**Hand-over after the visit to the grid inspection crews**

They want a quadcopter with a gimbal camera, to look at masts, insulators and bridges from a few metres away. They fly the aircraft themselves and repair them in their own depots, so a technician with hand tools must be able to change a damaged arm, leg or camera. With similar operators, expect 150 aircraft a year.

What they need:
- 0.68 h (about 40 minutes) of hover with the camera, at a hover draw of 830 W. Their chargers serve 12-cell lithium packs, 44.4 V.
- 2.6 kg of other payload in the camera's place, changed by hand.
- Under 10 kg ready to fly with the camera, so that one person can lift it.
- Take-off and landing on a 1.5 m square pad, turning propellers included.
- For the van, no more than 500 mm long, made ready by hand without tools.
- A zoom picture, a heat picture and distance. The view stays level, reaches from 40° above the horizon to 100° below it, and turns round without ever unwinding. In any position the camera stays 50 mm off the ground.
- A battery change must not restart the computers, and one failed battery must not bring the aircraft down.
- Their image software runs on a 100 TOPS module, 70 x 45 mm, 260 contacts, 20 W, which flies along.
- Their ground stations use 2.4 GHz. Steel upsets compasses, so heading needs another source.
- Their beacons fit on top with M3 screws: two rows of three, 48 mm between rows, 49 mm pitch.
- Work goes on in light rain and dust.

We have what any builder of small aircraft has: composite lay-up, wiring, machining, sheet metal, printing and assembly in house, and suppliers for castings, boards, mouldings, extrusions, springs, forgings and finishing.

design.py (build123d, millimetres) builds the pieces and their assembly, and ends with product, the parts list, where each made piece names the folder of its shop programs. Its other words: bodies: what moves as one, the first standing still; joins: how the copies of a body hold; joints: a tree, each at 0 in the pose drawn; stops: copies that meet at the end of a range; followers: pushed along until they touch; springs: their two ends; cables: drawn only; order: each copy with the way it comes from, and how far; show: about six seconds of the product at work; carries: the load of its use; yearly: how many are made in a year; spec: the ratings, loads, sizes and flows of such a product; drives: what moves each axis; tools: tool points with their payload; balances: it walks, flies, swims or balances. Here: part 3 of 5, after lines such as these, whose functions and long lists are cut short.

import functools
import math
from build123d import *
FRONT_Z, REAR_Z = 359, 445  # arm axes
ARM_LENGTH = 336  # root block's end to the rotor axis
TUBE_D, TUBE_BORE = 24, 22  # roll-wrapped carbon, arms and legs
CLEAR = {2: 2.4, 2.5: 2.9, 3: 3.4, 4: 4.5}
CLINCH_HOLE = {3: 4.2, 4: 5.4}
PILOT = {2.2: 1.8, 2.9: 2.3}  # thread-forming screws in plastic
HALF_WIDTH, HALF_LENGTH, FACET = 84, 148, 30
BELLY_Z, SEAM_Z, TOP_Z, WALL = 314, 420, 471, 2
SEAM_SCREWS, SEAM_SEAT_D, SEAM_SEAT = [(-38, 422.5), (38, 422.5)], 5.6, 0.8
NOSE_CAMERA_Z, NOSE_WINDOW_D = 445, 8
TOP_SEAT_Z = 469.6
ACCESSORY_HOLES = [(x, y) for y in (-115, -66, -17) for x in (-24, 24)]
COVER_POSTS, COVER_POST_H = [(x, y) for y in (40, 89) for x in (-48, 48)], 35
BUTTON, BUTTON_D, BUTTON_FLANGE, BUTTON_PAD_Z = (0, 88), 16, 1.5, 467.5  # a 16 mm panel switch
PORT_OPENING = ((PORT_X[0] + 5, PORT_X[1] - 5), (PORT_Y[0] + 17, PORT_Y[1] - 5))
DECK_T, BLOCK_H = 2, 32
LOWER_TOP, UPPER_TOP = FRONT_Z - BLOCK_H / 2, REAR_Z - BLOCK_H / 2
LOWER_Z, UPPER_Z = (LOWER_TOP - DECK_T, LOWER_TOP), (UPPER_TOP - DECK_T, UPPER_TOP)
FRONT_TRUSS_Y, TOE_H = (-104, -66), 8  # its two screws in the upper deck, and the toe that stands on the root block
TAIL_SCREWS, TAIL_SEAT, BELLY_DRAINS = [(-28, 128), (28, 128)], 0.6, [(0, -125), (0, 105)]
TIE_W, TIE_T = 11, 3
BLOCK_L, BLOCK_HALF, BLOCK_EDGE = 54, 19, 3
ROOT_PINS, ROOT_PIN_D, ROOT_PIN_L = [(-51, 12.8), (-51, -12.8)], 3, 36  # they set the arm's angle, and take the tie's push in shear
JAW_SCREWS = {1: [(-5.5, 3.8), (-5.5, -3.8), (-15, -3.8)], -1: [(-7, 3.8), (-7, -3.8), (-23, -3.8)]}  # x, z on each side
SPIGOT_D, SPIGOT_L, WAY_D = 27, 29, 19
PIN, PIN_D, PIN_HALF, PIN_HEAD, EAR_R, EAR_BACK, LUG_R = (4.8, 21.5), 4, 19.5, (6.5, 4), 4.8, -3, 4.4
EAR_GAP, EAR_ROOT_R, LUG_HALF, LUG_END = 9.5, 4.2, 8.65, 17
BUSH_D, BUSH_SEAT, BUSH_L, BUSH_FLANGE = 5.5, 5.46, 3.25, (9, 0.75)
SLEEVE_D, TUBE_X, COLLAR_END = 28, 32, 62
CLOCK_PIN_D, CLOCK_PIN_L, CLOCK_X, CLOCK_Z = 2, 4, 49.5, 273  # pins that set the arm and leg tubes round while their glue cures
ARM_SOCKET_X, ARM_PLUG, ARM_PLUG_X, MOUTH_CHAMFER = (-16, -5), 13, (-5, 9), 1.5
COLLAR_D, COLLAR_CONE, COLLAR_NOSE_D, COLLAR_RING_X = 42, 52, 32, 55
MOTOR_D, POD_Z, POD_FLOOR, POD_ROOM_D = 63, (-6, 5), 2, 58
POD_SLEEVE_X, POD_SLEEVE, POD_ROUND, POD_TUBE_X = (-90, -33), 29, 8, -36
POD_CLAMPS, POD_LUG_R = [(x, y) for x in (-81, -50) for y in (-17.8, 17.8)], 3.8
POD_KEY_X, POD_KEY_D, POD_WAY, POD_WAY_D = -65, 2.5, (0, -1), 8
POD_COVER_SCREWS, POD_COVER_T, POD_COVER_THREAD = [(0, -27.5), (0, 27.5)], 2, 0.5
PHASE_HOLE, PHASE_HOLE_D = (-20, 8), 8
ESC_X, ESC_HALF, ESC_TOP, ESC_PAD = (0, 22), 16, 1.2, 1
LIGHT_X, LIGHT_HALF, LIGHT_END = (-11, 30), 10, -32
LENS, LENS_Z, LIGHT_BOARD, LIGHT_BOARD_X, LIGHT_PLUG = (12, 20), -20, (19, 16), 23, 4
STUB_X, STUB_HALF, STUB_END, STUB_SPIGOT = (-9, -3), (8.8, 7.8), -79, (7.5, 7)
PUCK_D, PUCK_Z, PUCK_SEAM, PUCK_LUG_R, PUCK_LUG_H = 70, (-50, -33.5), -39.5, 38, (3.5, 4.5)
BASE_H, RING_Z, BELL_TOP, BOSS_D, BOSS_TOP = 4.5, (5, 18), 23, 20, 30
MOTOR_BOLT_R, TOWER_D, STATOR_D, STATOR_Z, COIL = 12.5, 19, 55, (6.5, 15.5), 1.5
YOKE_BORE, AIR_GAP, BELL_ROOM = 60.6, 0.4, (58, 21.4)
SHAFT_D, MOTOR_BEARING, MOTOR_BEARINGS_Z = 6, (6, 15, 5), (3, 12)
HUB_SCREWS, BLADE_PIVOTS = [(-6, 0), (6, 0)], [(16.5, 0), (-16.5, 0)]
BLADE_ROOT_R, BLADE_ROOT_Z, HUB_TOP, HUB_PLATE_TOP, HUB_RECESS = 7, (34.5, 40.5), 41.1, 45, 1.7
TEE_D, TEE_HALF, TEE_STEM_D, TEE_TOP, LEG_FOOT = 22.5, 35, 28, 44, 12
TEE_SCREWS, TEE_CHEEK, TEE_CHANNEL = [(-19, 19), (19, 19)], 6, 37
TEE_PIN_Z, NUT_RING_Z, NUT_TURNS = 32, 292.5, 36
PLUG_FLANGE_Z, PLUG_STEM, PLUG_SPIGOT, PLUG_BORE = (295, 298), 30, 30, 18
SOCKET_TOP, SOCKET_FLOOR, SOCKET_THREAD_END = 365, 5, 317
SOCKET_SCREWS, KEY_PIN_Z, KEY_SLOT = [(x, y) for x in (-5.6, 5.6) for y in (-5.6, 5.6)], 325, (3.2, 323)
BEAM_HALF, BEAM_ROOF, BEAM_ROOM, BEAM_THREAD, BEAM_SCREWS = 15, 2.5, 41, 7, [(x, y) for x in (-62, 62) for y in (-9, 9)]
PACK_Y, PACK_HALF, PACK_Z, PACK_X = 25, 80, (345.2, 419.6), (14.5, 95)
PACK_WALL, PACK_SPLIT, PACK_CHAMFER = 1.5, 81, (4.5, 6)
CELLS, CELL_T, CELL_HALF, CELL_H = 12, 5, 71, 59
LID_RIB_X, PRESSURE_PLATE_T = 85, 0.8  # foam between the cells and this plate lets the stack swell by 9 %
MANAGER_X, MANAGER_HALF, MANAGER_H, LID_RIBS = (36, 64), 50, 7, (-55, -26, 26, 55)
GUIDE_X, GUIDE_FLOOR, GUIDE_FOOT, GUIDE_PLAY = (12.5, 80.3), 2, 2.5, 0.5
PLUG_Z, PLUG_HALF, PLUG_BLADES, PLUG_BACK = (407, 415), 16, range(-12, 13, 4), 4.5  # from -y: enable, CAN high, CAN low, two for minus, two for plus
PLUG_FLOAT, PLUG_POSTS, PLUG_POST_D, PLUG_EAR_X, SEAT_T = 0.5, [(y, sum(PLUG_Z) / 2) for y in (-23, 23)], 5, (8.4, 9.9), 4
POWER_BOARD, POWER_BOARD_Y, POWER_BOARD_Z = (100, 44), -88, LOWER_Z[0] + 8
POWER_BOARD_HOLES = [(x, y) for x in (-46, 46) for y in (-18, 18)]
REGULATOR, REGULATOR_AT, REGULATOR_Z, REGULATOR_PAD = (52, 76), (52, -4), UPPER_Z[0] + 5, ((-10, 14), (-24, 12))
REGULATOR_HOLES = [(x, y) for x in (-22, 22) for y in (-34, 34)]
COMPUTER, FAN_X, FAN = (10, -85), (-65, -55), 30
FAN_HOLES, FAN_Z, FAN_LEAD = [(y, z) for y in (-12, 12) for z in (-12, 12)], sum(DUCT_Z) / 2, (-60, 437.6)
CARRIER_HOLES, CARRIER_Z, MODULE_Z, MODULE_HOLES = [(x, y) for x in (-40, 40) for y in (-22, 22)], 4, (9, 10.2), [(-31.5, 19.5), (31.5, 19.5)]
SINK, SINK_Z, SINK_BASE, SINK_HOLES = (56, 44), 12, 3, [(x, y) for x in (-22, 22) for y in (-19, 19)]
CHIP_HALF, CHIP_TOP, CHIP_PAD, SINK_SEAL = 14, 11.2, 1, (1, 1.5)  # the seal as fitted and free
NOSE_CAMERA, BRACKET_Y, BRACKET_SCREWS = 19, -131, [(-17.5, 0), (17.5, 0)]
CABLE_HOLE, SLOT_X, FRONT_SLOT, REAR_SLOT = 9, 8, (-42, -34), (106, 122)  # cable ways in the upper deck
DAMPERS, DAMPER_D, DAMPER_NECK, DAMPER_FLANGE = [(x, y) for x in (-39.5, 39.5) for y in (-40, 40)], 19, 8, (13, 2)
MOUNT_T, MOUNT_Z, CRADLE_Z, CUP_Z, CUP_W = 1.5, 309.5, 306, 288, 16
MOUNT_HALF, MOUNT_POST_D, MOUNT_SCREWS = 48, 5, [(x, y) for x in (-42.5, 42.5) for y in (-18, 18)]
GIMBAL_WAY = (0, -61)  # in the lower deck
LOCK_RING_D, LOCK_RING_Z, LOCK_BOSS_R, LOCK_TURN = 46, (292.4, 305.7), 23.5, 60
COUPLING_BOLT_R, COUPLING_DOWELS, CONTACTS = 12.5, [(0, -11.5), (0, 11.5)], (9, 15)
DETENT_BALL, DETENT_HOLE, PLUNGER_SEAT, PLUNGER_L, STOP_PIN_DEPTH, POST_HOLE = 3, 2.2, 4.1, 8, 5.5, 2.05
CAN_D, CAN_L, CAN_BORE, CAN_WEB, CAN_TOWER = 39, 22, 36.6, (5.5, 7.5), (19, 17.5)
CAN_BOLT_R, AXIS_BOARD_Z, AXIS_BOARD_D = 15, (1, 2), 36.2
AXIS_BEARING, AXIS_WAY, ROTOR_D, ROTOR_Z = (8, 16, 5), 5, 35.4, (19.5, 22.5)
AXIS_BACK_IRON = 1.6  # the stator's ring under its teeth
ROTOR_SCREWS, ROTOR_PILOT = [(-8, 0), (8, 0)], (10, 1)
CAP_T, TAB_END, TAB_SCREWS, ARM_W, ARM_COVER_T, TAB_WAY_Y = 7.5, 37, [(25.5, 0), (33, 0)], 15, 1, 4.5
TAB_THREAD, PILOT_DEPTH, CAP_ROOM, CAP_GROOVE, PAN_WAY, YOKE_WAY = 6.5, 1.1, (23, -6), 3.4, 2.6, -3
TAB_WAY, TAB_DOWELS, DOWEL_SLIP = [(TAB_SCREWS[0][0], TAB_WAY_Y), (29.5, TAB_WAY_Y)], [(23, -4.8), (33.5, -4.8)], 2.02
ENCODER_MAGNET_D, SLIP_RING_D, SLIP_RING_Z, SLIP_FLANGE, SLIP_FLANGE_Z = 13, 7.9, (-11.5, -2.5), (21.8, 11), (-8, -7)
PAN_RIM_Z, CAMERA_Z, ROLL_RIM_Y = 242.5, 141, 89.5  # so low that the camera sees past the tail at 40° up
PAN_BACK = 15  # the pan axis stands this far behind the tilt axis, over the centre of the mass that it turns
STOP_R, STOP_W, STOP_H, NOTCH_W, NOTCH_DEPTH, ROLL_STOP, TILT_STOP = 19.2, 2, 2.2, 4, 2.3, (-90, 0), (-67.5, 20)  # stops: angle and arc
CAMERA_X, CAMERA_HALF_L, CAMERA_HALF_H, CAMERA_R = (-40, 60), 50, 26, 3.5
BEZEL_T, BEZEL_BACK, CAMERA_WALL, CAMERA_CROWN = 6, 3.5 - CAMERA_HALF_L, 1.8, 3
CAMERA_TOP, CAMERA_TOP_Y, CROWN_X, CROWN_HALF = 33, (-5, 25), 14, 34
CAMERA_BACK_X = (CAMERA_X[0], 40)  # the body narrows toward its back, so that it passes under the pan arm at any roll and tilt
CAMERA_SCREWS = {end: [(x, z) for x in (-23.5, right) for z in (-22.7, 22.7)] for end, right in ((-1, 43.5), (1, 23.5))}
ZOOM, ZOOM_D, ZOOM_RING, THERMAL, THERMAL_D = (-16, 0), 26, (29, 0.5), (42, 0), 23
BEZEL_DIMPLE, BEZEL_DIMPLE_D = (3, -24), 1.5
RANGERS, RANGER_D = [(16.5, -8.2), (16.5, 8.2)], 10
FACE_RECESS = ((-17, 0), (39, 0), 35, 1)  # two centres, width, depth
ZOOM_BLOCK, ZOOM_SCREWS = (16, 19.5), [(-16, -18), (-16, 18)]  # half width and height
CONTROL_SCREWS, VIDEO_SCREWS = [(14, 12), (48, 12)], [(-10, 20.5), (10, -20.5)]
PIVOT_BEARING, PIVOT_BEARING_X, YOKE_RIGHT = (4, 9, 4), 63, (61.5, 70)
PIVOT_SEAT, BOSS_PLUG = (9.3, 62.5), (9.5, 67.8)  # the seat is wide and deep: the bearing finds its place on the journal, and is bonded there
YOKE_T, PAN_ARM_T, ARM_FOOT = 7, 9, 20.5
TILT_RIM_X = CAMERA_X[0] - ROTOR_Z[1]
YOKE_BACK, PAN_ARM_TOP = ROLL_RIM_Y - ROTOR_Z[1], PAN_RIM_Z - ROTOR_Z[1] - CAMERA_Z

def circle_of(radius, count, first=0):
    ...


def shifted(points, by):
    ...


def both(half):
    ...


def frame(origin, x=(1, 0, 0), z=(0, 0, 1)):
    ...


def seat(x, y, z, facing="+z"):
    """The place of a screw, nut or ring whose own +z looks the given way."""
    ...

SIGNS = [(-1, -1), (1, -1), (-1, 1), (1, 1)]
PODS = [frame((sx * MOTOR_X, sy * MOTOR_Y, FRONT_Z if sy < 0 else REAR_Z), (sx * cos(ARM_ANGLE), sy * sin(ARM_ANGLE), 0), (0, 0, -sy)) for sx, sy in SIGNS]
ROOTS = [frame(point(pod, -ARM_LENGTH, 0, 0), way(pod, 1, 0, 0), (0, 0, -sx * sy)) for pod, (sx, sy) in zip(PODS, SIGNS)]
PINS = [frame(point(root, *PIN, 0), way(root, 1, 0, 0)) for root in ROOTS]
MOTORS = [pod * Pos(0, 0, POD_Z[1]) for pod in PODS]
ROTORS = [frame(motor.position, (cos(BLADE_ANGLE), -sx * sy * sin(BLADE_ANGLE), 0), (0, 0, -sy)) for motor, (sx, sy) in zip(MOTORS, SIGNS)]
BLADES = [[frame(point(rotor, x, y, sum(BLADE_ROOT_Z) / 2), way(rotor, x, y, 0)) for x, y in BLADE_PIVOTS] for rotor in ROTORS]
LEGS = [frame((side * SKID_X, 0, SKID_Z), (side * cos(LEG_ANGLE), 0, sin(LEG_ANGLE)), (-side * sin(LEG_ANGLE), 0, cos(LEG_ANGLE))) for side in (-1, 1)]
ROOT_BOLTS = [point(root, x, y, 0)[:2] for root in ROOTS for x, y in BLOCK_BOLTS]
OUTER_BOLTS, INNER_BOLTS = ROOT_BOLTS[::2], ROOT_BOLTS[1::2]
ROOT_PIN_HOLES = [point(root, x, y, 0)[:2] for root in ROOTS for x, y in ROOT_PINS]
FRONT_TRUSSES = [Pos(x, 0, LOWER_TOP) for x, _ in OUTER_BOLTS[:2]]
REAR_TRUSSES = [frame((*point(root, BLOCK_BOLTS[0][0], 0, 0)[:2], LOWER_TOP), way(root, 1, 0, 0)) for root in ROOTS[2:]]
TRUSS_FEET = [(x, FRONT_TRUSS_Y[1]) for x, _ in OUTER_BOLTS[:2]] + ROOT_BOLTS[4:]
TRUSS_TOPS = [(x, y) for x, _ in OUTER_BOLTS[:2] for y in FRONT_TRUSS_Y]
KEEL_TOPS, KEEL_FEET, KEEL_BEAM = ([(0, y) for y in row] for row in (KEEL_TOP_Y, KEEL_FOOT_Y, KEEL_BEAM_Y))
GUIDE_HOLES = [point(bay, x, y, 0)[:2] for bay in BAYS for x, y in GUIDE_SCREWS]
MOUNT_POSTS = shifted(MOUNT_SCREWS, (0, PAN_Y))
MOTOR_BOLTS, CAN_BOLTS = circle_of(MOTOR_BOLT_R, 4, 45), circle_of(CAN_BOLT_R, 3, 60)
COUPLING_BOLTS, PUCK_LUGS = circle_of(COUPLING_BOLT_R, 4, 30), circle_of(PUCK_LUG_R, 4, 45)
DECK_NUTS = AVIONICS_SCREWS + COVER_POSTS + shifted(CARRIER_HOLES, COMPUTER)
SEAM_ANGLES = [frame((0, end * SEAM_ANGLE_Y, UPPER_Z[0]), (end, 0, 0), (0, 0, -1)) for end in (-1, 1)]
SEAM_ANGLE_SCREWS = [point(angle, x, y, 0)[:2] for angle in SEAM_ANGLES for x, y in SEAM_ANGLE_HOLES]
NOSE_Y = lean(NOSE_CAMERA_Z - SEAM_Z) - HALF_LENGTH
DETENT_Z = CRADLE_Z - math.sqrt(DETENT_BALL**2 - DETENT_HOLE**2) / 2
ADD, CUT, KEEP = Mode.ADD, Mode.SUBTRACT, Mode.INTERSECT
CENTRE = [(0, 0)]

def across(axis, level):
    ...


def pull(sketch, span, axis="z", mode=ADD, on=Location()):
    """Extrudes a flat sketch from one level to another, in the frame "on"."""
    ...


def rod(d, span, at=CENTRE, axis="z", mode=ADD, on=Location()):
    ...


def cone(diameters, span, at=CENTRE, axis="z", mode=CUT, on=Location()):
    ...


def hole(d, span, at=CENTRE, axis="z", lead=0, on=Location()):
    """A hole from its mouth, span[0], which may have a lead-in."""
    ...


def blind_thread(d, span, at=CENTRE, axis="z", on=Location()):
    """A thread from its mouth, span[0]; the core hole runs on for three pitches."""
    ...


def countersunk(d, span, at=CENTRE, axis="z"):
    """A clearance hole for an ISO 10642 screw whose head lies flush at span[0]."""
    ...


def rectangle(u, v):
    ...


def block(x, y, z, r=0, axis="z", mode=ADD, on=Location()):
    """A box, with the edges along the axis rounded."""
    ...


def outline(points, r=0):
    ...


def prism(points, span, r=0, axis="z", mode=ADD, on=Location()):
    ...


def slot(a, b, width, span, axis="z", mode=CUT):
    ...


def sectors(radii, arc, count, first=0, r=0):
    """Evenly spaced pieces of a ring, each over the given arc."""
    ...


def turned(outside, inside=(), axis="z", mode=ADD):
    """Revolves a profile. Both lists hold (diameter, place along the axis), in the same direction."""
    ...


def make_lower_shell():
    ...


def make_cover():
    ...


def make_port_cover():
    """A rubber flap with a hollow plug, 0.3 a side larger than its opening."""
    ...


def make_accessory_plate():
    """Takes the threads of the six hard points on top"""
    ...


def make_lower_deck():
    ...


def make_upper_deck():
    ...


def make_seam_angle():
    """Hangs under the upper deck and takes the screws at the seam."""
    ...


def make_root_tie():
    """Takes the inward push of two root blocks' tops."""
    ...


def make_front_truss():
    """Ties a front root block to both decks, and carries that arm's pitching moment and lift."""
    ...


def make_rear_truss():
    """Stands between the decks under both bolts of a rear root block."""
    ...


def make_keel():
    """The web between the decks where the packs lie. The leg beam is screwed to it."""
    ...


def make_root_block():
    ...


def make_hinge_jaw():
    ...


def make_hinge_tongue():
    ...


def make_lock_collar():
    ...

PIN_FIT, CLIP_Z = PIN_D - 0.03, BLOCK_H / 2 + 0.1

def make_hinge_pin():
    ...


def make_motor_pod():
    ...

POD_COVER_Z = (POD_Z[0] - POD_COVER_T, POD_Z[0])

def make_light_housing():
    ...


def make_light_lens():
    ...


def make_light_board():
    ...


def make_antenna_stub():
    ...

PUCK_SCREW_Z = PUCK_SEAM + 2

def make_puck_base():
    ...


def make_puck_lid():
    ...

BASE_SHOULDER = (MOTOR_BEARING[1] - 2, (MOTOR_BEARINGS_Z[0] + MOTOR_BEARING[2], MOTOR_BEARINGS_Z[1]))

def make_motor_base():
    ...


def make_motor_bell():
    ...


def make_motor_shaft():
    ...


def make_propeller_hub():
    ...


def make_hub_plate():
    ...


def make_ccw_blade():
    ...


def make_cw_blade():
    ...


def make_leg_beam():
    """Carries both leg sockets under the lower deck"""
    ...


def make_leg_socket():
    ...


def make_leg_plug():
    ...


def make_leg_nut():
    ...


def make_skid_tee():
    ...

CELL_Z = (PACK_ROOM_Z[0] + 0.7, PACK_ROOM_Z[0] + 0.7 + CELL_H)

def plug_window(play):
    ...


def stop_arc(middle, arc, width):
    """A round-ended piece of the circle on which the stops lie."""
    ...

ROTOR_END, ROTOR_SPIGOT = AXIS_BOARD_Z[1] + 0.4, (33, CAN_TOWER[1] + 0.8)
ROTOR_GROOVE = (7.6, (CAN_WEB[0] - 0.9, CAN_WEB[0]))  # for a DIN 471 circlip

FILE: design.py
ROTOR_OUTSIDE = [(AXIS_BEARING[0] - 0.6, ROTOR_END), (AXIS_BEARING[0], ROTOR_END + 0.3), (AXIS_BEARING[0], CAN_TOWER[1]), (10.4, CAN_TOWER[1]), (10.4, ROTOR_SPIGOT[1]), ROTOR_SPIGOT, (ROTOR_SPIGOT[0], ROTOR_Z[0]),
                 (ROTOR_D, ROTOR_Z[0]), (ROTOR_D, ROTOR_Z[1]), (ROTOR_PILOT[0] - 0.05, ROTOR_Z[1]), (ROTOR_PILOT[0] - 0.05, ROTOR_Z[1] + ROTOR_PILOT[1] - 0.3), (ROTOR_PILOT[0] - 0.65, ROTOR_Z[1] + ROTOR_PILOT[1])]


def make_gimbal_rotor():
    with BuildPart() as rotor:
        turned(ROTOR_OUTSIDE)
        hole(AXIS_BEARING[0], ROTOR_GROOVE[1])
        rod(*ROTOR_GROOVE)
        hole(AXIS_WAY, (ROTOR_END, ROTOR_OUTSIDE[-1][1]))
        hole(3, (ROTOR_Z[1], ROTOR_SPIGOT[1]), ROTOR_SCREWS)
    return rotor.part


def make_axis_board():
    with BuildPart() as board:
        rod(AXIS_BOARD_D, (0, 1))
        hole(AXIS_WAY + 1, (0, 1))
        hole(2.7, (0, 1), CAN_BOLTS)
    return board.part


CAP_SEAT = -4.5


def make_motor_cap():
    with BuildPart() as cap:
        with BuildSketch(mode=Mode.PRIVATE) as plan:
            Circle(CAN_D / 2)
            with Locations((TAB_END / 2, 0)):
                RectangleRounded(TAB_END, ARM_W, 3)
            fillet([v for v in plan.vertices() if abs(math.hypot(v.X, v.Y) - CAN_D / 2) < 0.01 and v.X > 0], 3.2)
        pull(plan.sketch, (-CAP_T, 0))
        rod(CAN_BORE - 0.1, (0, AXIS_BOARD_Z[0]))
        hole(CAP_ROOM[0], (AXIS_BOARD_Z[0], CAP_ROOM[1]))
        slot((0, TAB_WAY_Y), TAB_WAY[1], CAP_GROOVE, (-CAP_GROOVE, AXIS_BOARD_Z[0]))
        hole(CLEAR[2.5], (-CAP_T, AXIS_BOARD_Z[0]), CAN_BOLTS + TAB_SCREWS)
        hole(5, (-CAP_T, CAP_SEAT), CAN_BOLTS + TAB_SCREWS)
        hole(2, (0, -CAP_T), TAB_DOWELS)
    return cap.part


def band(path, width, r):
    """A strip of even width along a bent line, with round ends."""
    with BuildSketch() as strip:
        with BuildLine() as line:
            FilletPolyline(*path, radius=r)
        SlotArc(line.wire(), width)
    return strip.sketch


PAN_ARM_PATH = [(PAN_BACK, PAN_ARM_TOP - PAN_ARM_T / 2), (56, PAN_ARM_TOP - PAN_ARM_T / 2), (ROLL_RIM_Y - PAN_ARM_T / 2, 42), (ROLL_RIM_Y - PAN_ARM_T / 2, TAB_SCREWS[0][0])]
YOKE_PATH = [(0, YOKE_BACK - YOKE_T / 2), (-42, YOKE_BACK - YOKE_T / 2), (TILT_RIM_X + YOKE_T / 2, 47), (TILT_RIM_X + YOKE_T / 2, TAB_SCREWS[0][0])]
ARM_SIDE, WAY_FLOOR = ARM_W / 2, 2.7  # the cable channels run from WAY_FLOOR to the cover
PAN_AXIS, PAN_SCREWS, PAN_REBATE = [(0, PAN_BACK)], [(y, PAN_BACK + x) for x, y in ROTOR_SCREWS], 7
ROLL_PIN = (STOP_R, 0)


def pan_arm_outline():
    with BuildSketch() as shape:
        add(band([(PAN_BACK - 10, PAN_ARM_PATH[0][1]), *PAN_ARM_PATH[1:3], (PAN_ARM_PATH[3][0], 0)], PAN_ARM_T, 16))
        add(outline([(-20, ARM_FOOT), (ROLL_RIM_Y + 1, ARM_FOOT), (ROLL_RIM_Y + 1, PAN_ARM_TOP + 1), (-20, PAN_ARM_TOP + 1)]), mode=KEEP)
    return shape.sketch


def make_pan_arm():
    with BuildPart() as arm:
        pull(pan_arm_outline(), both(ARM_SIDE), "x")
        pull(band(PAN_ARM_PATH, PAN_REBATE, 16), (-ARM_SIDE, ARM_COVER_T - ARM_SIDE), "x", CUT)
        pull(band(PAN_ARM_PATH, 5, 16), (-ARM_SIDE, -WAY_FLOOR), "x", CUT)
        slot(PAN_ARM_PATH[0], (PAN_BACK + PAN_WAY, PAN_ARM_PATH[0][1]), AXIS_WAY, (-ARM_SIDE, PAN_WAY), "x")
        hole(ROTOR_PILOT[0], (PAN_ARM_TOP, PAN_ARM_TOP - PILOT_DEPTH), PAN_AXIS)
        hole(AXIS_WAY, (PAN_ARM_TOP, PAN_ARM_PATH[0][1] - 2), PAN_AXIS)
        countersunk(3, (PAN_ARM_TOP - PAN_ARM_T, PAN_ARM_TOP), PAN_SCREWS)
        blind_thread(2.5, (ROLL_RIM_Y, ROLL_RIM_Y - TAB_THREAD), [(y, x) for x, y in TAB_SCREWS], "y")
        hole(DOWEL_SLIP, (ROLL_RIM_Y, ROLL_RIM_Y - PAN_ARM_T), [(-y, x) for x, y in TAB_DOWELS], "y")
        slot(*[(-y, x) for x, y in TAB_WAY], CAP_GROOVE, (ROLL_RIM_Y, PAN_ARM_PATH[3][0]), "y")
    return arm.part


def make_pan_arm_cover():
    with BuildPart() as cover:
        pull(band(PAN_ARM_PATH, PAN_REBATE - 0.3, 16), (0, ARM_COVER_T))
    return cover.part


def make_yoke():
    inner, (right, outer) = YOKE_BACK - YOKE_T, YOKE_RIGHT
    with BuildPart() as yoke:
        with BuildSketch(mode=Mode.PRIVATE) as plan:
            add(band([(10, YOKE_PATH[0][1]), *YOKE_PATH[1:3], (YOKE_PATH[3][0], 0)], YOKE_T, 10))
            add(outline([(-70, -10), (0, -10), (0, ARM_FOOT), (-70, ARM_FOOT)]), mode=CUT)
            add(outline([(0, inner), (right, inner), (right, -ARM_SIDE), (outer, -ARM_SIDE), (outer, ARM_SIDE), (outer - 1.5, ARM_SIDE + 8), (outer - 1.5, inner - 2), (right - 2, YOKE_BACK), (0, YOKE_BACK)]))
            fillet([v for v in plan.vertices() if abs(v.X - right) < 0.01 and abs(v.Y - inner) < 0.01], 3.2)
        pull(plan.sketch, both(ARM_SIDE))
        block(YOKE_RIGHT, (-ARM_SIDE, 0), both(ARM_SIDE), mode=CUT)
        rod(ARM_W, YOKE_RIGHT, axis="x")
        hole(BOSS_PLUG[0], (outer, BOSS_PLUG[1]), axis="x", lead=0.3)
        hole(PIVOT_SEAT[0], (outer, PIVOT_SEAT[1]), axis="x")
        hole(PIVOT_BEARING[1] - 1.5, (PIVOT_SEAT[1], right), axis="x")
        pull(band(YOKE_PATH, 5.2, 10), (ARM_SIDE - ARM_COVER_T, ARM_SIDE), mode=CUT)
        pull(band(YOKE_PATH, 3.6, 10), (WAY_FLOOR, ARM_SIDE), mode=CUT)
        slot(YOKE_PATH[0], (-2.5, YOKE_PATH[0][1]), 3.6, (YOKE_WAY, ARM_SIDE))
        hole(ROTOR_PILOT[0], (YOKE_BACK, YOKE_BACK - PILOT_DEPTH), axis="y")
        hole(AXIS_WAY, (YOKE_BACK, YOKE_PATH[0][1] - 1.5), axis="y")
        hole(CLEAR[3], (YOKE_BACK, inner), ROTOR_SCREWS, "y")
        hole(2.5, (TILT_RIM_X, TILT_RIM_X + YOKE_T), TAB_SCREWS, "x")
        hole(DOWEL_SLIP, (TILT_RIM_X, TILT_RIM_X + YOKE_T), TAB_DOWELS, "x")
        slot(*TAB_WAY, CAP_GROOVE, (TILT_RIM_X, YOKE_PATH[3][0]), "x")
        hole(STOP_W, (YOKE_BACK, inner), [ROLL_PIN], "y")
    return yoke.part


def make_yoke_cover():
    with BuildPart() as cover:
        pull(band(YOKE_PATH, 4.9, 10), (0, ARM_COVER_T))
    return cover.part


BODY_HALF_L, CAMERA_SIDE = CAMERA_HALF_L - BEZEL_T, 3  # thickness of both side walls at the tilt axis
CAMERA_FLOOR = CAMERA_WALL - CAMERA_HALF_H

CAMERA_SECTIONS = [(-BODY_HALF_L, CAMERA_X, CAMERA_HALF_H), *[(y, CAMERA_X, CAMERA_TOP) for y in CAMERA_TOP_Y], (BODY_HALF_L, CAMERA_BACK_X, CAMERA_HALF_H)]  # y, sides, top


def camera_skin(inset=0):
    with BuildPart() as skin:
        for y, (left, right), top in CAMERA_SECTIONS:
            with BuildSketch(across("y", y)):
                add(outline(rectangle((left + inset, right - inset), (inset - CAMERA_HALF_H, top - inset)), CAMERA_R - inset))
        loft(ruled=True)
    return skin.part


def make_camera_body():
    """Sintered nylon between two metal ends"""
    with BuildPart() as body:
        add(camera_skin())
        add(camera_skin(CAMERA_WALL), mode=CUT)
        for end, screws in CAMERA_SCREWS.items():
            for x, z in screws:
                slot((x, z), (x, 1.4 * z), 5.6, (end * BODY_HALF_L, end * (BODY_HALF_L - 10)), "y", ADD)
            hole(PILOT[2.2], (end * BODY_HALF_L, end * (BODY_HALF_L - 10)), screws, "y")
        add(camera_skin(), mode=KEEP)
        for (y, _, top), half, rise in zip(CAMERA_SECTIONS[1:], (20, CROWN_HALF, 20), (-0.3, CAMERA_CROWN, -0.3)):
            with BuildSketch(across("y", y)):
                with BuildLine():
                    crown = ThreePointArc((CROWN_X - half, top - 0.8), (CROWN_X, top + rise), (CROWN_X + half, top - 0.8))
                    Line(crown @ 1, crown @ 0)
                make_face()
        loft(ruled=True)
        pull(stop_arc(*TILT_STOP, STOP_W), (CAMERA_X[0] - STOP_H, CAMERA_X[0]), "x")  # runs in the notch of the tilt motor's can
        rod(30, (CAMERA_X[0], CAMERA_X[0] + CAMERA_SIDE), axis="x")
        rod(26, (CAMERA_X[1] - CAMERA_SIDE, CAMERA_X[1]), axis="x")
        hole(ROTOR_PILOT[0] + 0.3, (CAMERA_X[0], CAMERA_X[0] + CAMERA_SIDE), axis="x")
        hole(CLEAR[3], (CAMERA_X[0], CAMERA_X[0] + CAMERA_SIDE), ROTOR_SCREWS, "x")
        hole(5.9, (CAMERA_X[1], CAMERA_X[1] - CAMERA_SIDE), axis="x")
        countersunk(3, (CAMERA_X[1], CAMERA_X[1] - CAMERA_SIDE), ROTOR_SCREWS, "x")
        for x, y in ZOOM_SCREWS:
            block((x - 12, x + 12), (y - 4, y + 4), (CAMERA_FLOOR, -ZOOM_BLOCK[1]))
        rod(7, (CAMERA_FLOOR, -ZOOM_BLOCK[1]), CONTROL_SCREWS)
        countersunk(2.5, (-CAMERA_HALF_H, -ZOOM_BLOCK[1]), ZOOM_SCREWS + CONTROL_SCREWS)
    return body.part


END_SEAT, FIN_ROOT = 3.5, BODY_HALF_L + 1.5  # the screw seats in bezel and back, and the floor between the fins


def camera_end(side, width):
    """The plate of bezel or back, with its four screw seats."""
    face, joint = side * CAMERA_HALF_L, side * BODY_HALF_L
    block(width, (joint, face), both(CAMERA_HALF_H), CAMERA_R, "y")
    hole(2.4, (face, joint), CAMERA_SCREWS[side], "y")
    for x, z in CAMERA_SCREWS[side]:
        slot((x, z), (x, 1.3 * z), 4.8, (face - side * END_SEAT, face), "y")


def make_camera_bezel():
    a, b, width, depth = FACE_RECESS
    face = -CAMERA_HALF_L
    with BuildPart() as bezel:
        camera_end(-1, CAMERA_X)
        slot(a, b, width, (face, face + depth), "y")
        block((CAMERA_X[0] + 2, CAMERA_X[1] - 2), (BEZEL_BACK, -BODY_HALF_L), both(18.5), 3.2, "y", CUT)
        hole(ZOOM_RING[0], (face, face + depth + ZOOM_RING[1]), [ZOOM], "y")
        for d, at, sunk in ((ZOOM_D, [ZOOM], ZOOM_RING[1]), (THERMAL_D, [THERMAL], 0), (RANGER_D, RANGERS, 0)):
            hole(d + 0.1, (face, face + depth + sunk + 1), at, "y")
            hole(d - 2, (face, BEZEL_BACK), at, "y")
        hole(BEZEL_DIMPLE_D, (face, face + 2), [BEZEL_DIMPLE], "y")
    return bezel.part


def make_camera_back():
    """The heat sink of the video board"""
    with BuildPart() as back:
        camera_end(1, CAMERA_BACK_X)
        for z in range(-15, 16, 6):
            block(CAMERA_BACK_X, (FIN_ROOT, CAMERA_HALF_L), (z - 2.2, z + 2.2), mode=CUT)
        hole(2, (BODY_HALF_L, CAMERA_HALF_L), VIDEO_SCREWS, "y")
    return back.part


PIVOT_FLANGE = (CAMERA_X[1] - CAMERA_SIDE - 3, CAMERA_X[1] - CAMERA_SIDE)
PIVOT_OUTSIDE = [(23, PIVOT_FLANGE[0]), (23, PIVOT_FLANGE[1]), (5.5, PIVOT_FLANGE[1]), (5.5, PIVOT_BEARING_X), (PIVOT_BEARING[0], PIVOT_BEARING_X),
                 (PIVOT_BEARING[0], PIVOT_BEARING_X + PIVOT_BEARING[2]), (PIVOT_BEARING[0] - 0.6, PIVOT_BEARING_X + PIVOT_BEARING[2] + 0.3)]


def make_tilt_pivot():
    with BuildPart() as pivot:
        turned(PIVOT_OUTSIDE, axis="x")
        hole(3, PIVOT_FLANGE, ROTOR_SCREWS, "x")
    return pivot.part


# ======================================================================== Bought parts, to their outer sizes
def sleeve(d, bore, span, axis="z"):
    with BuildPart() as part:
        rod(d, span, axis=axis)
        if bore:
            hole(bore, span, axis=axis)
    return part.part


def brick(x, y, z, r=0):
    with BuildPart() as part:
        block(x, y, z, r)
    return part.part


def socket_screw(d, length, head, height, crown):
    with BuildPart() as screw:
        turned([(d, -length), (d, 0), (head, 0), *crown])
        prism(circle_of(0.4 * d, 6), (0.4 * height, height), mode=CUT)
    return screw.part


def cap_screw(d, length):
    head = {2: 3.8, 2.5: 4.5, 3: 5.5, 4: 7}[d]
    return socket_screw(d, length, head, d, [(head, 0.9 * d), (0.9 * head, d)])


def button_screw(d, length):
    head, height = {2.5: (4.7, 1.4), 3: (5.7, 1.65), 4: (7.6, 2.2)}[d]
    return socket_screw(d, length, head, height, [(head, 0.15 * height), (0.9 * head, 0.4 * height), (0.85 * d, height)])


def tapping_screw(d, length):
    head, height = {2.2: (4.2, 1.8), 2.9: (5.5, 2.4)}[d]
    return socket_screw(d, length, head, height, [(head, 0.6 * height), (0.66 * head, height)])


def flat_screw(d, length):
    with BuildPart() as screw:
        turned([(d, -length), (d, -0.62 * d), (2.24 * d, 0)])
        prism(circle_of(0.38 * d, 6), (-0.4 * d, 0), mode=CUT)
    return screw.part


def clinch_nut(d):
    body, height = {3: (6.3, 1.5), 4: (7.9, 2)}[d]
    with BuildPart() as nut:
        turned([(CLINCH_HOLE[d], -0.9), (CLINCH_HOLE[d], 0), (body, 0), (body, height)], [(d, -0.9), (d, height)])
    return nut.part


def make_lock_nut():
    with BuildPart() as nut:
        prism(circle_of(3.17, 6), (0, 2.4))
        rod(5.2, (2.4, 4))
        hole(3, (0, 4))
    return nut.part


def make_cover_post():
    with BuildPart() as post:
        prism(circle_of(3.17, 6), (0, COVER_POST_H))
        rod(3, (-6, 0))
        hole(3, (COVER_POST_H, COVER_POST_H - 8))
    return post.part


def bearing(bore, outside, width):
    """Inner and outer ring."""
    split = bore + 0.32 * (outside - bore)
    return sleeve(split, bore, (0, width)), sleeve(outside, split + 0.5, (0, width))


def make_pin_clip():
    with BuildPart() as clip:
        rod(7, (0, 0.6))
        hole(3.2, (0, 0.6))
        block((0, 4), both(1.35), (0, 0.6), mode=CUT)
    return clip.part


def make_circlip():
    with BuildPart() as clip:
        add(sleeve(10.4, ROTOR_GROOVE[0], (0, 0.8)))
        block((0, 6), both(0.8), (0, 0.8), mode=CUT)
    return clip.part


def make_hinge_bush():
    with BuildPart() as bush:
        turned([(BUSH_D, -BUSH_L), (BUSH_D, 0), (BUSH_FLANGE[0], 0), BUSH_FLANGE], [(PIN_D + 0.02, -BUSH_L), (PIN_D + 0.02, BUSH_FLANGE[1])])
    return bush.part


def o_ring(bore, cord=1.5):
    with BuildPart() as ring:
        Torus((bore + cord) / 2, cord / 2)
    return ring.part


def grommet(length):
    """Lines a cable way in a deck; length: between the centres of its round ends."""
    def loop(width, span, mode):
        slot((0, -length / 2), (0, length / 2), width, span, mode=mode) if length else rod(width, span, mode=mode)

    with BuildPart() as liner:
        loop(CABLE_HOLE, (0, DECK_T), ADD)
        for span in ((-0.6, 0), (DECK_T, DECK_T + 0.6)):
            loop(CABLE_HOLE + 0.8, span, ADD)
        loop(CABLE_HOLE - 1.2, (-0.6, DECK_T + 0.6), CUT)
    return liner.part


def make_phase_grommet():
    """Seals round the three phase leads."""
    wall = POD_Z[1] - POD_FLOOR
    with BuildPart() as seal:
        rod(PHASE_HOLE_D + 0.6, (0, wall))
        for span in ((-0.6, 0), (wall, wall + 0.6)):
            rod(PHASE_HOLE_D + 1, span)
        hole(2.25, (-0.6, wall + 0.6), circle_of(1.27, 3, 90) + CENTRE)
    return seal.part


def make_arm_socket():
    with BuildPart() as socket:
        rod(WAY_D - 3, ARM_SOCKET_X, axis="x")
        rod(WAY_D - 0.2, (ARM_SOCKET_X[0] + 2.5, ARM_SOCKET_X[1] - 3.5), axis="x")
        hole(ARM_PLUG - 3, (ARM_SOCKET_X[1], ARM_SOCKET_X[1] - 7), axis="x")
    return socket.part


def make_arm_plug():
    with BuildPart() as plug:
        turned([(ARM_PLUG - 3.05, ARM_PLUG_X[0] - 7), (ARM_PLUG - 3.05, ARM_PLUG_X[0]), (ARM_PLUG, ARM_PLUG_X[0]), (ARM_PLUG, ARM_PLUG_X[1] - 3), (8, ARM_PLUG_X[1])], axis="x")
    return plug.part


def make_pod_bush():
    inner = 0.5 - POD_ROOM_D / 2
    with BuildPart() as bush:
        turned([(POD_WAY_D + 2, POD_TUBE_X - 0.6), (POD_WAY_D + 2, POD_TUBE_X), (POD_WAY_D + 0.2, POD_TUBE_X), (POD_WAY_D + 0.2, inner)], [(POD_WAY_D - 0.8, x) for x in (POD_TUBE_X - 0.6, inner)], "x")
    return bush.part


def contacts(span):
    return brick(both(CONTACTS[0] / 2 - 0.1), both(CONTACTS[1] / 2 - 0.1), span, 2.2)


def make_arm_tube():
    with BuildPart() as tube:
        add(sleeve(TUBE_D, TUBE_BORE, (TUBE_X - ARM_LENGTH, POD_TUBE_X), "x"))
        hole(POD_KEY_D + 0.1, (0, -TUBE_D), [(POD_KEY_X, 0)])
        hole(CLOCK_PIN_D + 0.05, (0, -TUBE_D), [(CLOCK_X - ARM_LENGTH, 0)])
    return tube.part


def make_leg_tube():
    with BuildPart() as tube:
        add(sleeve(TUBE_D, TUBE_BORE, (LEG_FOOT, PLUG_FLANGE_Z[0])))
        hole(3, both(TUBE_D), [(0, TEE_PIN_Z)], "x")
        hole(CLOCK_PIN_D + 0.05, (0, TUBE_D), [(0, CLOCK_Z)], "y")
    return tube.part


def stator(d, bore, stack, coil, teeth):
    """A laminated star with a coil on each tooth."""
    hub = bore / 2 + (0.16 * (d - bore) if teeth > 12 else AXIS_BACK_IRON)
    with BuildPart() as star:
        rod(2 * hub, stack)
        pull(sectors((hub - 0.3, d / 2 - 1), 300 / teeth, teeth), (stack[0] - coil, stack[1] + coil))
        pull(sectors((d / 2 - 1.2, d / 2), 320 / teeth, teeth), stack)
        hole(bore, stack)
    return star.part


def magnet_ring(d, bore, span, inside, magnets_z, poles):
    with BuildPart() as ring:
        add(sleeve(d, bore, span))
        pull(sectors((inside / 2, bore / 2 + 0.1), 300 / poles, poles), magnets_z)
    return ring.part


def make_axis_stator():
    with BuildPart() as star:
        add(stator(30, CAN_TOWER[0], (CAN_WEB[1] + 1.8, CAN_TOWER[1] - 1.2), 1.1, 12))
        add(sleeve(CAN_TOWER[0] + 1.2, CAN_TOWER[0], (CAN_WEB[1], CAN_WEB[1] + 2)))
    return star.part


def make_slip_ring_body():
    with BuildPart() as body:
        rod(SLIP_FLANGE[0], SLIP_FLANGE_Z)
        block(both(SLIP_FLANGE[0]), both(SLIP_FLANGE[1] / 2), SLIP_FLANGE_Z, mode=KEEP)  # leads pass beside the flats
        rod(SLIP_RING_D, SLIP_RING_Z)
        hole(4.2, (SLIP_RING_Z[1], SLIP_RING_Z[0] + 1))
    return body.part


def make_mount_post():
    foot, top = MOUNT_Z + MOUNT_T, LOWER_Z[0]
    with BuildPart() as post:
        rod(MOUNT_POST_D, (foot, top))
        hole(3, (foot, foot + 8))
        hole(3, (top, top - 8))
    return post.part


def make_damper_ball():
    low, high, (flange, lip) = CUP_Z + MOUNT_T, MOUNT_Z, DAMPER_FLANGE
    with BuildPart() as ball:
        with BuildSketch(Plane.XZ):
            with BuildLine():
                ThreePointArc((5.5, low), (DAMPER_D / 2, (low + high) / 2), (5.5, high))
                Polyline((5.5, high), (2, high), (2, low), (5.5, low))
            make_face()
        revolve(axis=Axis.Z)
        rod(DAMPER_NECK, (CUP_Z, high + MOUNT_T))
        rod(flange, (CUP_Z - lip, CUP_Z))
        rod(flange, (high + MOUNT_T, high + MOUNT_T + lip))
        hole(4, (CUP_Z - lip, high + MOUNT_T + lip))
    return ball.part


def make_plunger_body():
    with BuildPart() as body:
        rod(4, (LOCK_RING_Z[1] - PLUNGER_L, LOCK_RING_Z[1]))
        hole(DETENT_BALL + 0.06, (LOCK_RING_Z[1], DETENT_Z - DETENT_BALL / 2 - 0.8))
    return body.part


def make_plunger_ball():
    with BuildPart() as ball:
        Sphere(DETENT_BALL / 2)
    return ball.part


def blades(grow, mode):
    """Seven blades with tapered tips, or their slots with flared mouths."""
    face = GUIDE_X[0] + PACK_WALL
    steps = [(face, 0), (face + 6.5, 0), (face + 8, -0.4)] if mode == ADD else [(PACK_X[0], 0.7), (PACK_X[0] + 1, grow), (face + 9, grow)]
    for y in PLUG_BLADES:
        sections = []
        for x, wider in steps:
            with BuildSketch(across("x", x), mode=Mode.PRIVATE) as section, Locations((y, sum(PLUG_Z) / 2)):
                Rectangle(1 + 2 * wider, 5 + 2 * wider)
            sections.append(section.sketch)
        loft(sections, ruled=True, mode=mode)


def make_bay_plug():
    """It floats on two posts of the guide, and follows the pack."""
    with BuildPart() as plug:
        block((PLUG_BACK, GUIDE_X[0] + PACK_WALL), *plug_window(0))
        slot(*PLUG_POSTS, PLUG_Z[1] - PLUG_Z[0] + 1, PLUG_EAR_X, "x", ADD)
        hole(PLUG_POST_D + 2 * PLUG_FLOAT, PLUG_EAR_X, PLUG_POSTS, "x")
        blades(0, ADD)
    return plug.part


def make_pack_socket():
    with BuildPart() as socket:
        block((PACK_X[0], PACK_X[0] + 11), *plug_window(0))
        block((PACK_X[0], PACK_X[0] + 1), both(PLUG_HALF + 2), PLUG_Z)
        blades(0.05, CUT)
    return socket.part


def gasket(outside, inside, span, axis):
    """A frame of foam; both outlines are pairs of spans."""
    with BuildPart() as foam:
        prism(rectangle(*outside), span, axis=axis)
        prism(rectangle(*inside), span, axis=axis, mode=CUT)
    return foam.part


def make_cell_stack():
    x = PACK_X[0] + PACK_WALL
    with BuildPart() as stack:
        for k in range(CELLS):
            block((x + k * CELL_T, x + (k + 1) * CELL_T), both(CELL_HALF), CELL_Z, 1.5)
    return stack.part


def cased_unit(size, height, holes):
    """A shielded module with two screw ears."""
    with BuildPart() as unit:
        block(both(size[0] / 2), both(size[1] / 2), (0, height), 2)
        slot(*holes, 9, (0, 2), mode=ADD)
        hole(CLEAR[3], (2, 0), holes)
    return unit.part


def make_carrier_board():
    top = CARRIER_Z + 1.6
    with BuildPart() as carrier:
        block(both(44), both(26), (CARRIER_Z, top), 3)
        rod(6, (0, CARRIER_Z), CARRIER_HOLES)
        block(both(35), (-25, -22.5), (top, top + 5))  # the module's 260-way socket
        block(both(35), (-22.5, -21.6), (top, MODULE_Z[0]))
        block((-30, 28), (23, 26), (top, top + 4))  # row of cable sockets
        block((-10, 32), both(11), (1.5, CARRIER_Z))  # solid-state drive
        rod(4.5, (top, MODULE_Z[0]), MODULE_HOLES)
        hole(2.5, (MODULE_Z[0], CARRIER_Z), MODULE_HOLES)
        hole(CLEAR[3], (top, 0), CARRIER_HOLES)
    return carrier.part


def make_gpu_module():
    with BuildPart() as module:
        block(both(34.8), both(22.5), MODULE_Z)
        block(both(CHIP_HALF), both(CHIP_HALF), (MODULE_Z[1], CHIP_TOP))
        rod(4.5, (SINK_Z - 5.5, SINK_Z), SINK_HOLES)  # its own posts set the gap that the chip's pad fills
        hole(2.5, (SINK_Z, SINK_Z - 5.5), SINK_HOLES)
        hole(CLEAR[2.5], MODULE_Z, MODULE_HOLES)
    return module.part


def make_fan():
    with BuildPart() as fan:
        block(FAN_X, both(FAN / 2), both(FAN / 2), 2, "x")
        pull(sectors((7.5, FAN / 2 - 1), 62, 5), FAN_X, "x", CUT)
        hole(3.2, FAN_X, FAN_HOLES, "x")
    return fan.part


def make_power_button():
    with BuildPart() as button:
        rod(BUTTON_D + 2, (-BUTTON_FLANGE, 0))
        rod(BUTTON_D, (-22, -BUTTON_FLANGE))
        turned([(BUTTON_D - 2, -0.5), (BUTTON_D - 2, 0)], [(BUTTON_D - 3, -0.5), (BUTTON_D - 3, 0)], mode=CUT)
    return button.part


def make_button_nut():
    with BuildPart() as nut:
        prism(circle_of(11, 6), (-3, 0))
        hole(BUTTON_D, (-3, 0))
    return nut.part


def make_expansion_socket():
    with BuildPart() as socket:
        block(*PORT_OPENING, (TOP_Z - 12, TOP_Z - 3.2))
        block(*[(a - 2, b + 2) for a, b in PORT_OPENING], (TOP_Z - 4.5, TOP_Z - 3))
        block(*PORT_OPENING, (TOP_Z - 3.2, TOP_Z), mode=CUT)
    return socket.part


def make_gnss_antenna():
    with BuildPart() as antenna:
        rod(60, (PUCK_Z[1] - 3.5, PUCK_Z[1] - 1.5))
        block(both(18), both(18), (PUCK_Z[1] - 11, PUCK_Z[1] - 3.5), 4)
    return antenna.part


def make_nose_camera():
    with BuildPart() as camera:
        block(both(NOSE_CAMERA / 2), both(7), both(NOSE_CAMERA / 2), 1, "y")
        rod(12, (-14.3, -7), axis="y")
        for side in (-1, 1):
            hole(2, (side * NOSE_CAMERA / 2, side * (NOSE_CAMERA / 2 - 4)), axis="x")
    return camera.part


def make_zoom_camera():
    with BuildPart() as camera:
        block(both(ZOOM_BLOCK[0]), (-36, 30), both(ZOOM_BLOCK[1]), 2, "y")
        rod(ZOOM_D + 2, (BEZEL_BACK + 0.2, -36), axis="y")
        cone((ZOOM_D - 5, 9), (BEZEL_BACK + 0.2, BEZEL_BACK + 4), axis="y")
        hole(2.5, (-ZOOM_BLOCK[1], 5 - ZOOM_BLOCK[1]), shifted(ZOOM_SCREWS, (-ZOOM[0], 0)))
    return camera.part


def make_thermal_camera():
    with BuildPart() as camera:
        rod(THERMAL_D - 2.05, (BEZEL_BACK - 1.2, BEZEL_BACK), axis="y")
        rod(THERMAL_D + 1, (BEZEL_BACK, -26), axis="y")
        block(both(10.5), (-26, -14), both(10.5))
    return camera.part


def make_rangefinder():
    with BuildPart() as finder:
        block(both(8), (BEZEL_BACK, -4), both(15.5), 2, "y")
        rod(RANGER_D - 2.05, (BEZEL_BACK - 1.2, BEZEL_BACK), [(0, z) for _, z in RANGERS], "y")
    return finder.part


def make_video_board():
    with BuildPart() as board:
        block(both(25), (BODY_HALF_L - 2, BODY_HALF_L), both(14))  # encoder chip under its thermal pad
        block(both(35), (BODY_HALF_L - 3.6, BODY_HALF_L - 2), both(19))
        rod(5, (BODY_HALF_L - 3.6, BODY_HALF_L), VIDEO_SCREWS, "y")
        hole(CLEAR[2], (BODY_HALF_L - 3.6, BODY_HALF_L), VIDEO_SCREWS, "y")
    return board.part


def make_gimbal_controller():
    (x0, y), (x1, _), floor = *CONTROL_SCREWS, -ZOOM_BLOCK[1]
    with BuildPart() as board:
        block((x0 - 4, x1 + 4), (y - 10, y + 10), (floor, floor + 7), 2)
        hole(2.5, (floor, floor + 5), CONTROL_SCREWS)
    return board.part


def make_boss_plug():
    return sleeve(BOSS_PLUG[0] + 0.2, 0, (BOSS_PLUG[1], YOKE_RIGHT[1]), "x")


# ======================================================================== Assembly
HERE = Location()
LIGHT_PODS, PUCK_PODS = PODS[:2], PODS[2:]
PUCK_LIDS, PINNED_AFT = [PUCK_PODS[0] * Rot(0, 0, 180), PUCK_PODS[1]], [LEGS[0] * Rot(0, 0, 180), LEGS[1]]
COMPUTER_AT = Pos(*COMPUTER, UPPER_TOP)
BOARD_POSTS, REGULATOR_POSTS = shifted(POWER_BOARD_HOLES, (0, POWER_BOARD_Y)), shifted(REGULATOR_HOLES, REGULATOR_AT)
ROOT_TOPS = [FRONT_Z + BLOCK_H / 2, REAR_Z + BLOCK_H / 2]
MANAGER_Z, CELLS_END = (CELL_Z[1], CELL_Z[1] + MANAGER_H), PACK_X[0] + PACK_WALL + CELLS * CELL_T
LIGHT_BOARD_Z = POD_COVER_Z[0] - LIGHT_BOARD[0] / 2
PRESSURE_PLATE_X = (LID_RIB_X - PRESSURE_PLATE_T, LID_RIB_X)
SLIP_ROTOR_Z = (SLIP_RING_Z[0] + 1.1, ROTOR_END + 6)
WINDOW_Y = (-CAMERA_HALF_L + FACE_RECESS[3], -CAMERA_HALF_L + FACE_RECESS[3] + 1)

if __name__ == "__main__":
    m3x5, m3x6, m3x8, m3x10 = (button_screw(3, length) for length in (5, 6, 8, 10))
    motor_inner, motor_outer = bearing(*MOTOR_BEARING)
    axis_inner, axis_outer = bearing(*AXIS_BEARING)
    pivot_inner, pivot_outer = bearing(*PIVOT_BEARING)
    clock_pin, dowel = (sleeve(2, 0, (0, length)) for length in (CLOCK_PIN_L, 8))

    def copies(piece, places):
        return [place * piece for place in places]

    def seats(points, z, facing="+z", frames=(HERE,)):
        return [place * seat(x, y, z, facing) for place in frames for x, y in points]

    assembly = Compound(children=[
        HERE * make_lower_shell(),  # Lower shell-1
        HERE * make_cover(),  # Cover-1
        *copies(button_screw(2.5, 5), [seat(x, end * (HALF_LENGTH - SEAM_SEAT), z, facing) for end, facing in ((-1, "-y"), (1, "+y")) for x, z in SEAM_SCREWS]),  # Seam screw
        *copies(make_seam_angle(), SEAM_ANGLES),  # Seam angle
        *copies(m3x5, seats(SEAM_ANGLE_SCREWS, UPPER_TOP)),  # Angle screw
        HERE * make_accessory_plate(),  # Accessory plate-1
        *copies(m3x5, seats(ACCESSORY_HOLES, TOP_SEAT_Z)),  # Accessory screw
        *copies(make_cover_post(), seats(COVER_POSTS, UPPER_TOP)),  # Cover post
        *copies(m3x10, seats(COVER_POSTS, TOP_SEAT_Z)),  # Cover screw
        HERE * make_port_cover(),  # Port cover-1
        HERE * make_expansion_socket(),  # Expansion socket-1
        Pos(*BUTTON, TOP_Z) * make_power_button(),  # Power button-1
        Pos(*BUTTON, BUTTON_PAD_Z) * make_button_nut(),  # Button nut-1
        seat(0, NOSE_Y + 1, NOSE_CAMERA_Z, "-y") * sleeve(NOSE_WINDOW_D, 0, (0, 1)),  # Nose window-1

        HERE * make_lower_deck(),  # Lower deck-1
        HERE * make_upper_deck(),  # Upper deck-1
        Pos(*GIMBAL_WAY, LOWER_Z[0]) * grommet(0),  # Round grommet-1
        *copies(grommet(FRONT_SLOT[1] - FRONT_SLOT[0]), [Pos(x, sum(FRONT_SLOT) / 2, UPPER_Z[0]) for x in both(SLOT_X)]),  # Front grommet
        *copies(grommet(REAR_SLOT[1] - REAR_SLOT[0]), [Pos(x, sum(REAR_SLOT) / 2, UPPER_Z[0]) for x in both(SLOT_X)]),  # Rear grommet
        Pos(0, 0, LOWER_TOP) * make_keel(),  # Keel-1
        *copies(m3x8, seats(KEEL_FEET, LOWER_Z[0], "-z") + seats(KEEL_TOPS, UPPER_TOP)),  # Keel screw
        *copies(make_front_truss(), FRONT_TRUSSES),  # Front truss
        *copies(make_rear_truss(), REAR_TRUSSES),  # Rear truss
        *copies(button_screw(4, 10), seats(TRUSS_FEET, LOWER_Z[0], "-z") + seats(TRUSS_TOPS, UPPER_TOP)),  # Truss screw
        *copies(make_root_tie(), [Pos(0, y, z) * Rot(0, 0, turn) for (_, y), z, turn in zip(INNER_BOLTS[::2], ROOT_TOPS, (0, 180))]),  # Root tie
        *copies(sleeve(ROOT_PIN_D + 0.04, 1.8, (0, ROOT_PIN_L)), seats(ROOT_PIN_HOLES[:4], LOWER_Z[0]) + seats(ROOT_PIN_HOLES[4:], UPPER_Z[0])),  # Root pin
        *copies(cap_screw(4, 45), seats(OUTER_BOLTS[:2], ROOT_TOPS[0] + TOE_H) + seats(INNER_BOLTS[2:], ROOT_TOPS[1] + TIE_T)),  # Long root bolt
        *copies(cap_screw(4, 40), seats(INNER_BOLTS[:2], ROOT_TOPS[0] + TIE_T) + seats(OUTER_BOLTS[2:], ROOT_TOPS[1])),  # Short root bolt
        *copies(clinch_nut(4), seats(ROOT_BOLTS[:4], LOWER_Z[0], "-z")),  # Root nut
        *copies(clinch_nut(3), seats(GUIDE_HOLES, LOWER_Z[0], "-z") + seats(DECK_NUTS, UPPER_Z[0], "-z")),  # Deck nut
        *copies(make_mount_post(), seats(MOUNT_POSTS, 0)),  # Mount post
        *copies(m3x8, seats(MOUNT_POSTS, LOWER_TOP)),  # Post screw
        *copies(m3x8, seats(MOUNT_POSTS, MOUNT_Z, "-z")),  # Mount screw
        *copies(button_screw(3, 30), seats(TAIL_SCREWS, BELLY_Z + TAIL_SEAT, "-z")),  # Tail screw
        *copies(clinch_nut(3), seats(TAIL_SCREWS, LOWER_TOP)),  # Belly nut

        *copies(make_root_block(), ROOTS),  # Root block
        *copies(make_hinge_jaw(), ROOTS),  # Hinge jaw
        *copies(button_screw(2.5, 10), [root * seat(x, side * BLOCK_HALF, z, facing) for root in ROOTS for side, facing in ((1, "+y"), (-1, "-y")) for x, z in JAW_SCREWS[side]]),  # Jaw screw
        *copies(make_hinge_pin(), PINS),  # Hinge pin
        *copies(make_pin_clip(), [pin * Pos(0, 0, -CLIP_Z - 0.6) * Rot(0, 0, 180) for pin in PINS]),  # Pin clip
        *copies(make_hinge_tongue(), ROOTS),  # Hinge tongue
        *copies(make_hinge_bush(), [root * seat(*PIN, side * LUG_HALF, facing) for root in ROOTS for side, facing in ((1, "+z"), (-1, "-z"))]),  # Hinge bush
        *copies(make_lock_collar(), ROOTS),  # Lock collar
        *copies(o_ring(SLEEVE_D), [root * seat(COLLAR_RING_X, 0, 0, "+x") for root in ROOTS]),  # Collar ring
        *copies(make_arm_tube(), PODS),  # Arm tube
        *copies(clock_pin, seats([(CLOCK_X - ARM_LENGTH, 0)], 0.1 - SLEEVE_D / 2, frames=PODS)),  # Arm pin
        *copies(make_arm_socket(), ROOTS),  # Arm socket
        *copies(make_arm_plug(), ROOTS),  # Arm plug

        *copies(make_motor_pod(), PODS),  # Motor pod
        *copies(cap_screw(3, 10), seats(POD_CLAMPS, POD_Z[1], frames=PODS)),  # Clamp screw

        *copies(button_screw(POD_KEY_D, 4), seats([(POD_KEY_X, 0)], -POD_SLEEVE / 2, "-z", PODS)),  # Key screw
        *copies(brick(ESC_X, both(ESC_HALF), (POD_Z[0], ESC_TOP), 2), PODS),  # Speed controller
        *copies(brick(ESC_X, both(ESC_HALF), (ESC_TOP, ESC_TOP + ESC_PAD), 2), PODS),  # Heat pad
        *copies(make_phase_grommet(), [pod * Pos(*PHASE_HOLE, POD_FLOOR) * Rot(0, 0, 90 + 90 * end) for pod, (_, end) in zip(PODS, SIGNS)]),  # Phase grommet
        *copies(make_pod_bush(), [pod * Pos(0, *POD_WAY) for pod in PODS]),  # Pod bush
        *copies(cap_screw(2.5, 8), seats(POD_COVER_SCREWS, POD_COVER_Z[0] - 1, "-z", PODS)),  # Pod cover screw
        *copies(make_light_housing(), LIGHT_PODS),  # Light housing
        *copies(make_light_lens(), [pod * frame((LIGHT_X[1] - 2, 0, LENS_Z), (0, 1, 0), (1, 0, 0)) for pod in LIGHT_PODS]),  # Light lens
        *copies(make_light_board(), [pod * frame((LIGHT_BOARD_X, 0, LIGHT_BOARD_Z), (0, 0, -1), (1, 0, 0)) for pod in LIGHT_PODS]),  # Light board
        *copies(make_antenna_stub(), LIGHT_PODS),  # Antenna stub
        *copies(brick((STUB_X[0] + 1.8, STUB_X[0] + 2.8), both(5.5), (STUB_END + 2, LIGHT_END + 6)), LIGHT_PODS),  # Radio antenna
        *copies(make_puck_base(), PUCK_PODS),  # Puck base
        *copies(make_puck_lid(), PUCK_LIDS),  # Puck lid
        *copies(tapping_screw(2.2, 6.5), seats(PUCK_LUGS, PUCK_SCREW_Z, frames=PUCK_PODS)),  # Puck screw
        *copies(make_gnss_antenna(), PUCK_PODS),  # GNSS antenna

        *copies(make_motor_base(), MOTORS),  # Motor base
        *copies(flat_screw(3, 8), seats(MOTOR_BOLTS, POD_FLOOR, "-z", PODS)),  # Motor screw
        *copies(stator(STATOR_D, TOWER_D, STATOR_Z, COIL, 24), MOTORS),  # Motor stator
        *copies(motor_outer, [motor * Pos(0, 0, z) for motor in MOTORS for z in MOTOR_BEARINGS_Z]),  # Motor bearing outer
        *copies(motor_inner, [motor * Pos(0, 0, z) for motor in MOTORS for z in MOTOR_BEARINGS_Z]),  # Motor bearing inner
        *copies(magnet_ring(MOTOR_D, YOKE_BORE, RING_Z, STATOR_D + 2 * AIR_GAP, (STATOR_Z[0] - 0.5, STATOR_Z[1] + 0.5), 28), ROTORS),  # Motor magnet ring
        *copies(make_motor_bell(), ROTORS),  # Motor bell
        *copies(make_motor_shaft(), ROTORS),  # Motor shaft
        *copies(sleeve(8, SHAFT_D + 0.1, BASE_SHOULDER[1]), ROTORS),  # Bearing spacer
        *copies(sleeve(8, 3.2, (0, 1)), seats(CENTRE, MOTOR_BEARINGS_Z[0], "-z", ROTORS)),  # Shaft washer
        *copies(m3x8, seats(CENTRE, MOTOR_BEARINGS_Z[0] - 1, "-z", ROTORS)),  # Shaft screw
        *copies(make_propeller_hub(), ROTORS),  # Propeller hub
        *copies(make_hub_plate(), ROTORS),  # Hub plate
        *copies(button_screw(3, 20), seats(HUB_SCREWS, HUB_PLATE_TOP - HUB_RECESS, frames=ROTORS)),  # Hub screw
        *copies(m3x10, seats(BLADE_PIVOTS, HUB_PLATE_TOP - HUB_RECESS, frames=ROTORS)),  # Blade screw
        *copies(sleeve(12, 6.4, (0, 0.75)), seats(BLADE_PIVOTS, HUB_TOP - 0.75, frames=ROTORS)),  # Blade washer
        *copies(make_ccw_blade(), BLADES[0] + BLADES[3]),  # CCW blade
        *copies(make_cw_blade(), BLADES[1] + BLADES[2]),  # CW blade

        HERE * make_leg_beam(),  # Leg beam-1
        *copies(m3x8, seats(BEAM_SCREWS, LOWER_TOP)),  # Beam screw
        *copies(m3x10, seats(KEEL_BEAM, LOWER_Z[0] - BEAM_ROOF, "-z")),  # Keel bolt
        *copies(make_leg_socket(), LEGS),  # Leg socket
        *copies(cap_screw(4, 12), seats(SOCKET_SCREWS, SOCKET_TOP - SOCKET_FLOOR, "-z", LEGS)),  # Socket screw
        *copies(sleeve(3, 0, (0, SLEEVE_D)), [leg * seat(-SLEEVE_D / 2, 0, KEY_PIN_Z, "+x") for leg in LEGS]),  # Key pin
        *copies(make_leg_plug(), PINNED_AFT),  # Leg plug
        *copies(make_leg_nut(), LEGS),  # Leg nut
        *copies(o_ring(TUBE_D), seats(CENTRE, NUT_RING_Z, frames=LEGS)),  # Nut ring
        *copies(make_leg_tube(), PINNED_AFT),  # Leg tube
        *copies(clock_pin, [leg * seat(0, TUBE_D / 2 - 0.1, CLOCK_Z, "-y") for leg in PINNED_AFT]),  # Leg pin
        *copies(make_skid_tee(), LEGS),  # Skid tee
        *copies(sleeve(3.04, 1.8, (0, TEE_STEM_D)), [leg * seat(-TEE_STEM_D / 2, 0, TEE_PIN_Z, "+x") for leg in LEGS]),  # Tee pin
        *copies(button_screw(3, 16), [leg * seat(-TEE_CHEEK, y, z, "-x") for leg in LEGS for y, z in TEE_SCREWS]),  # Tee screw
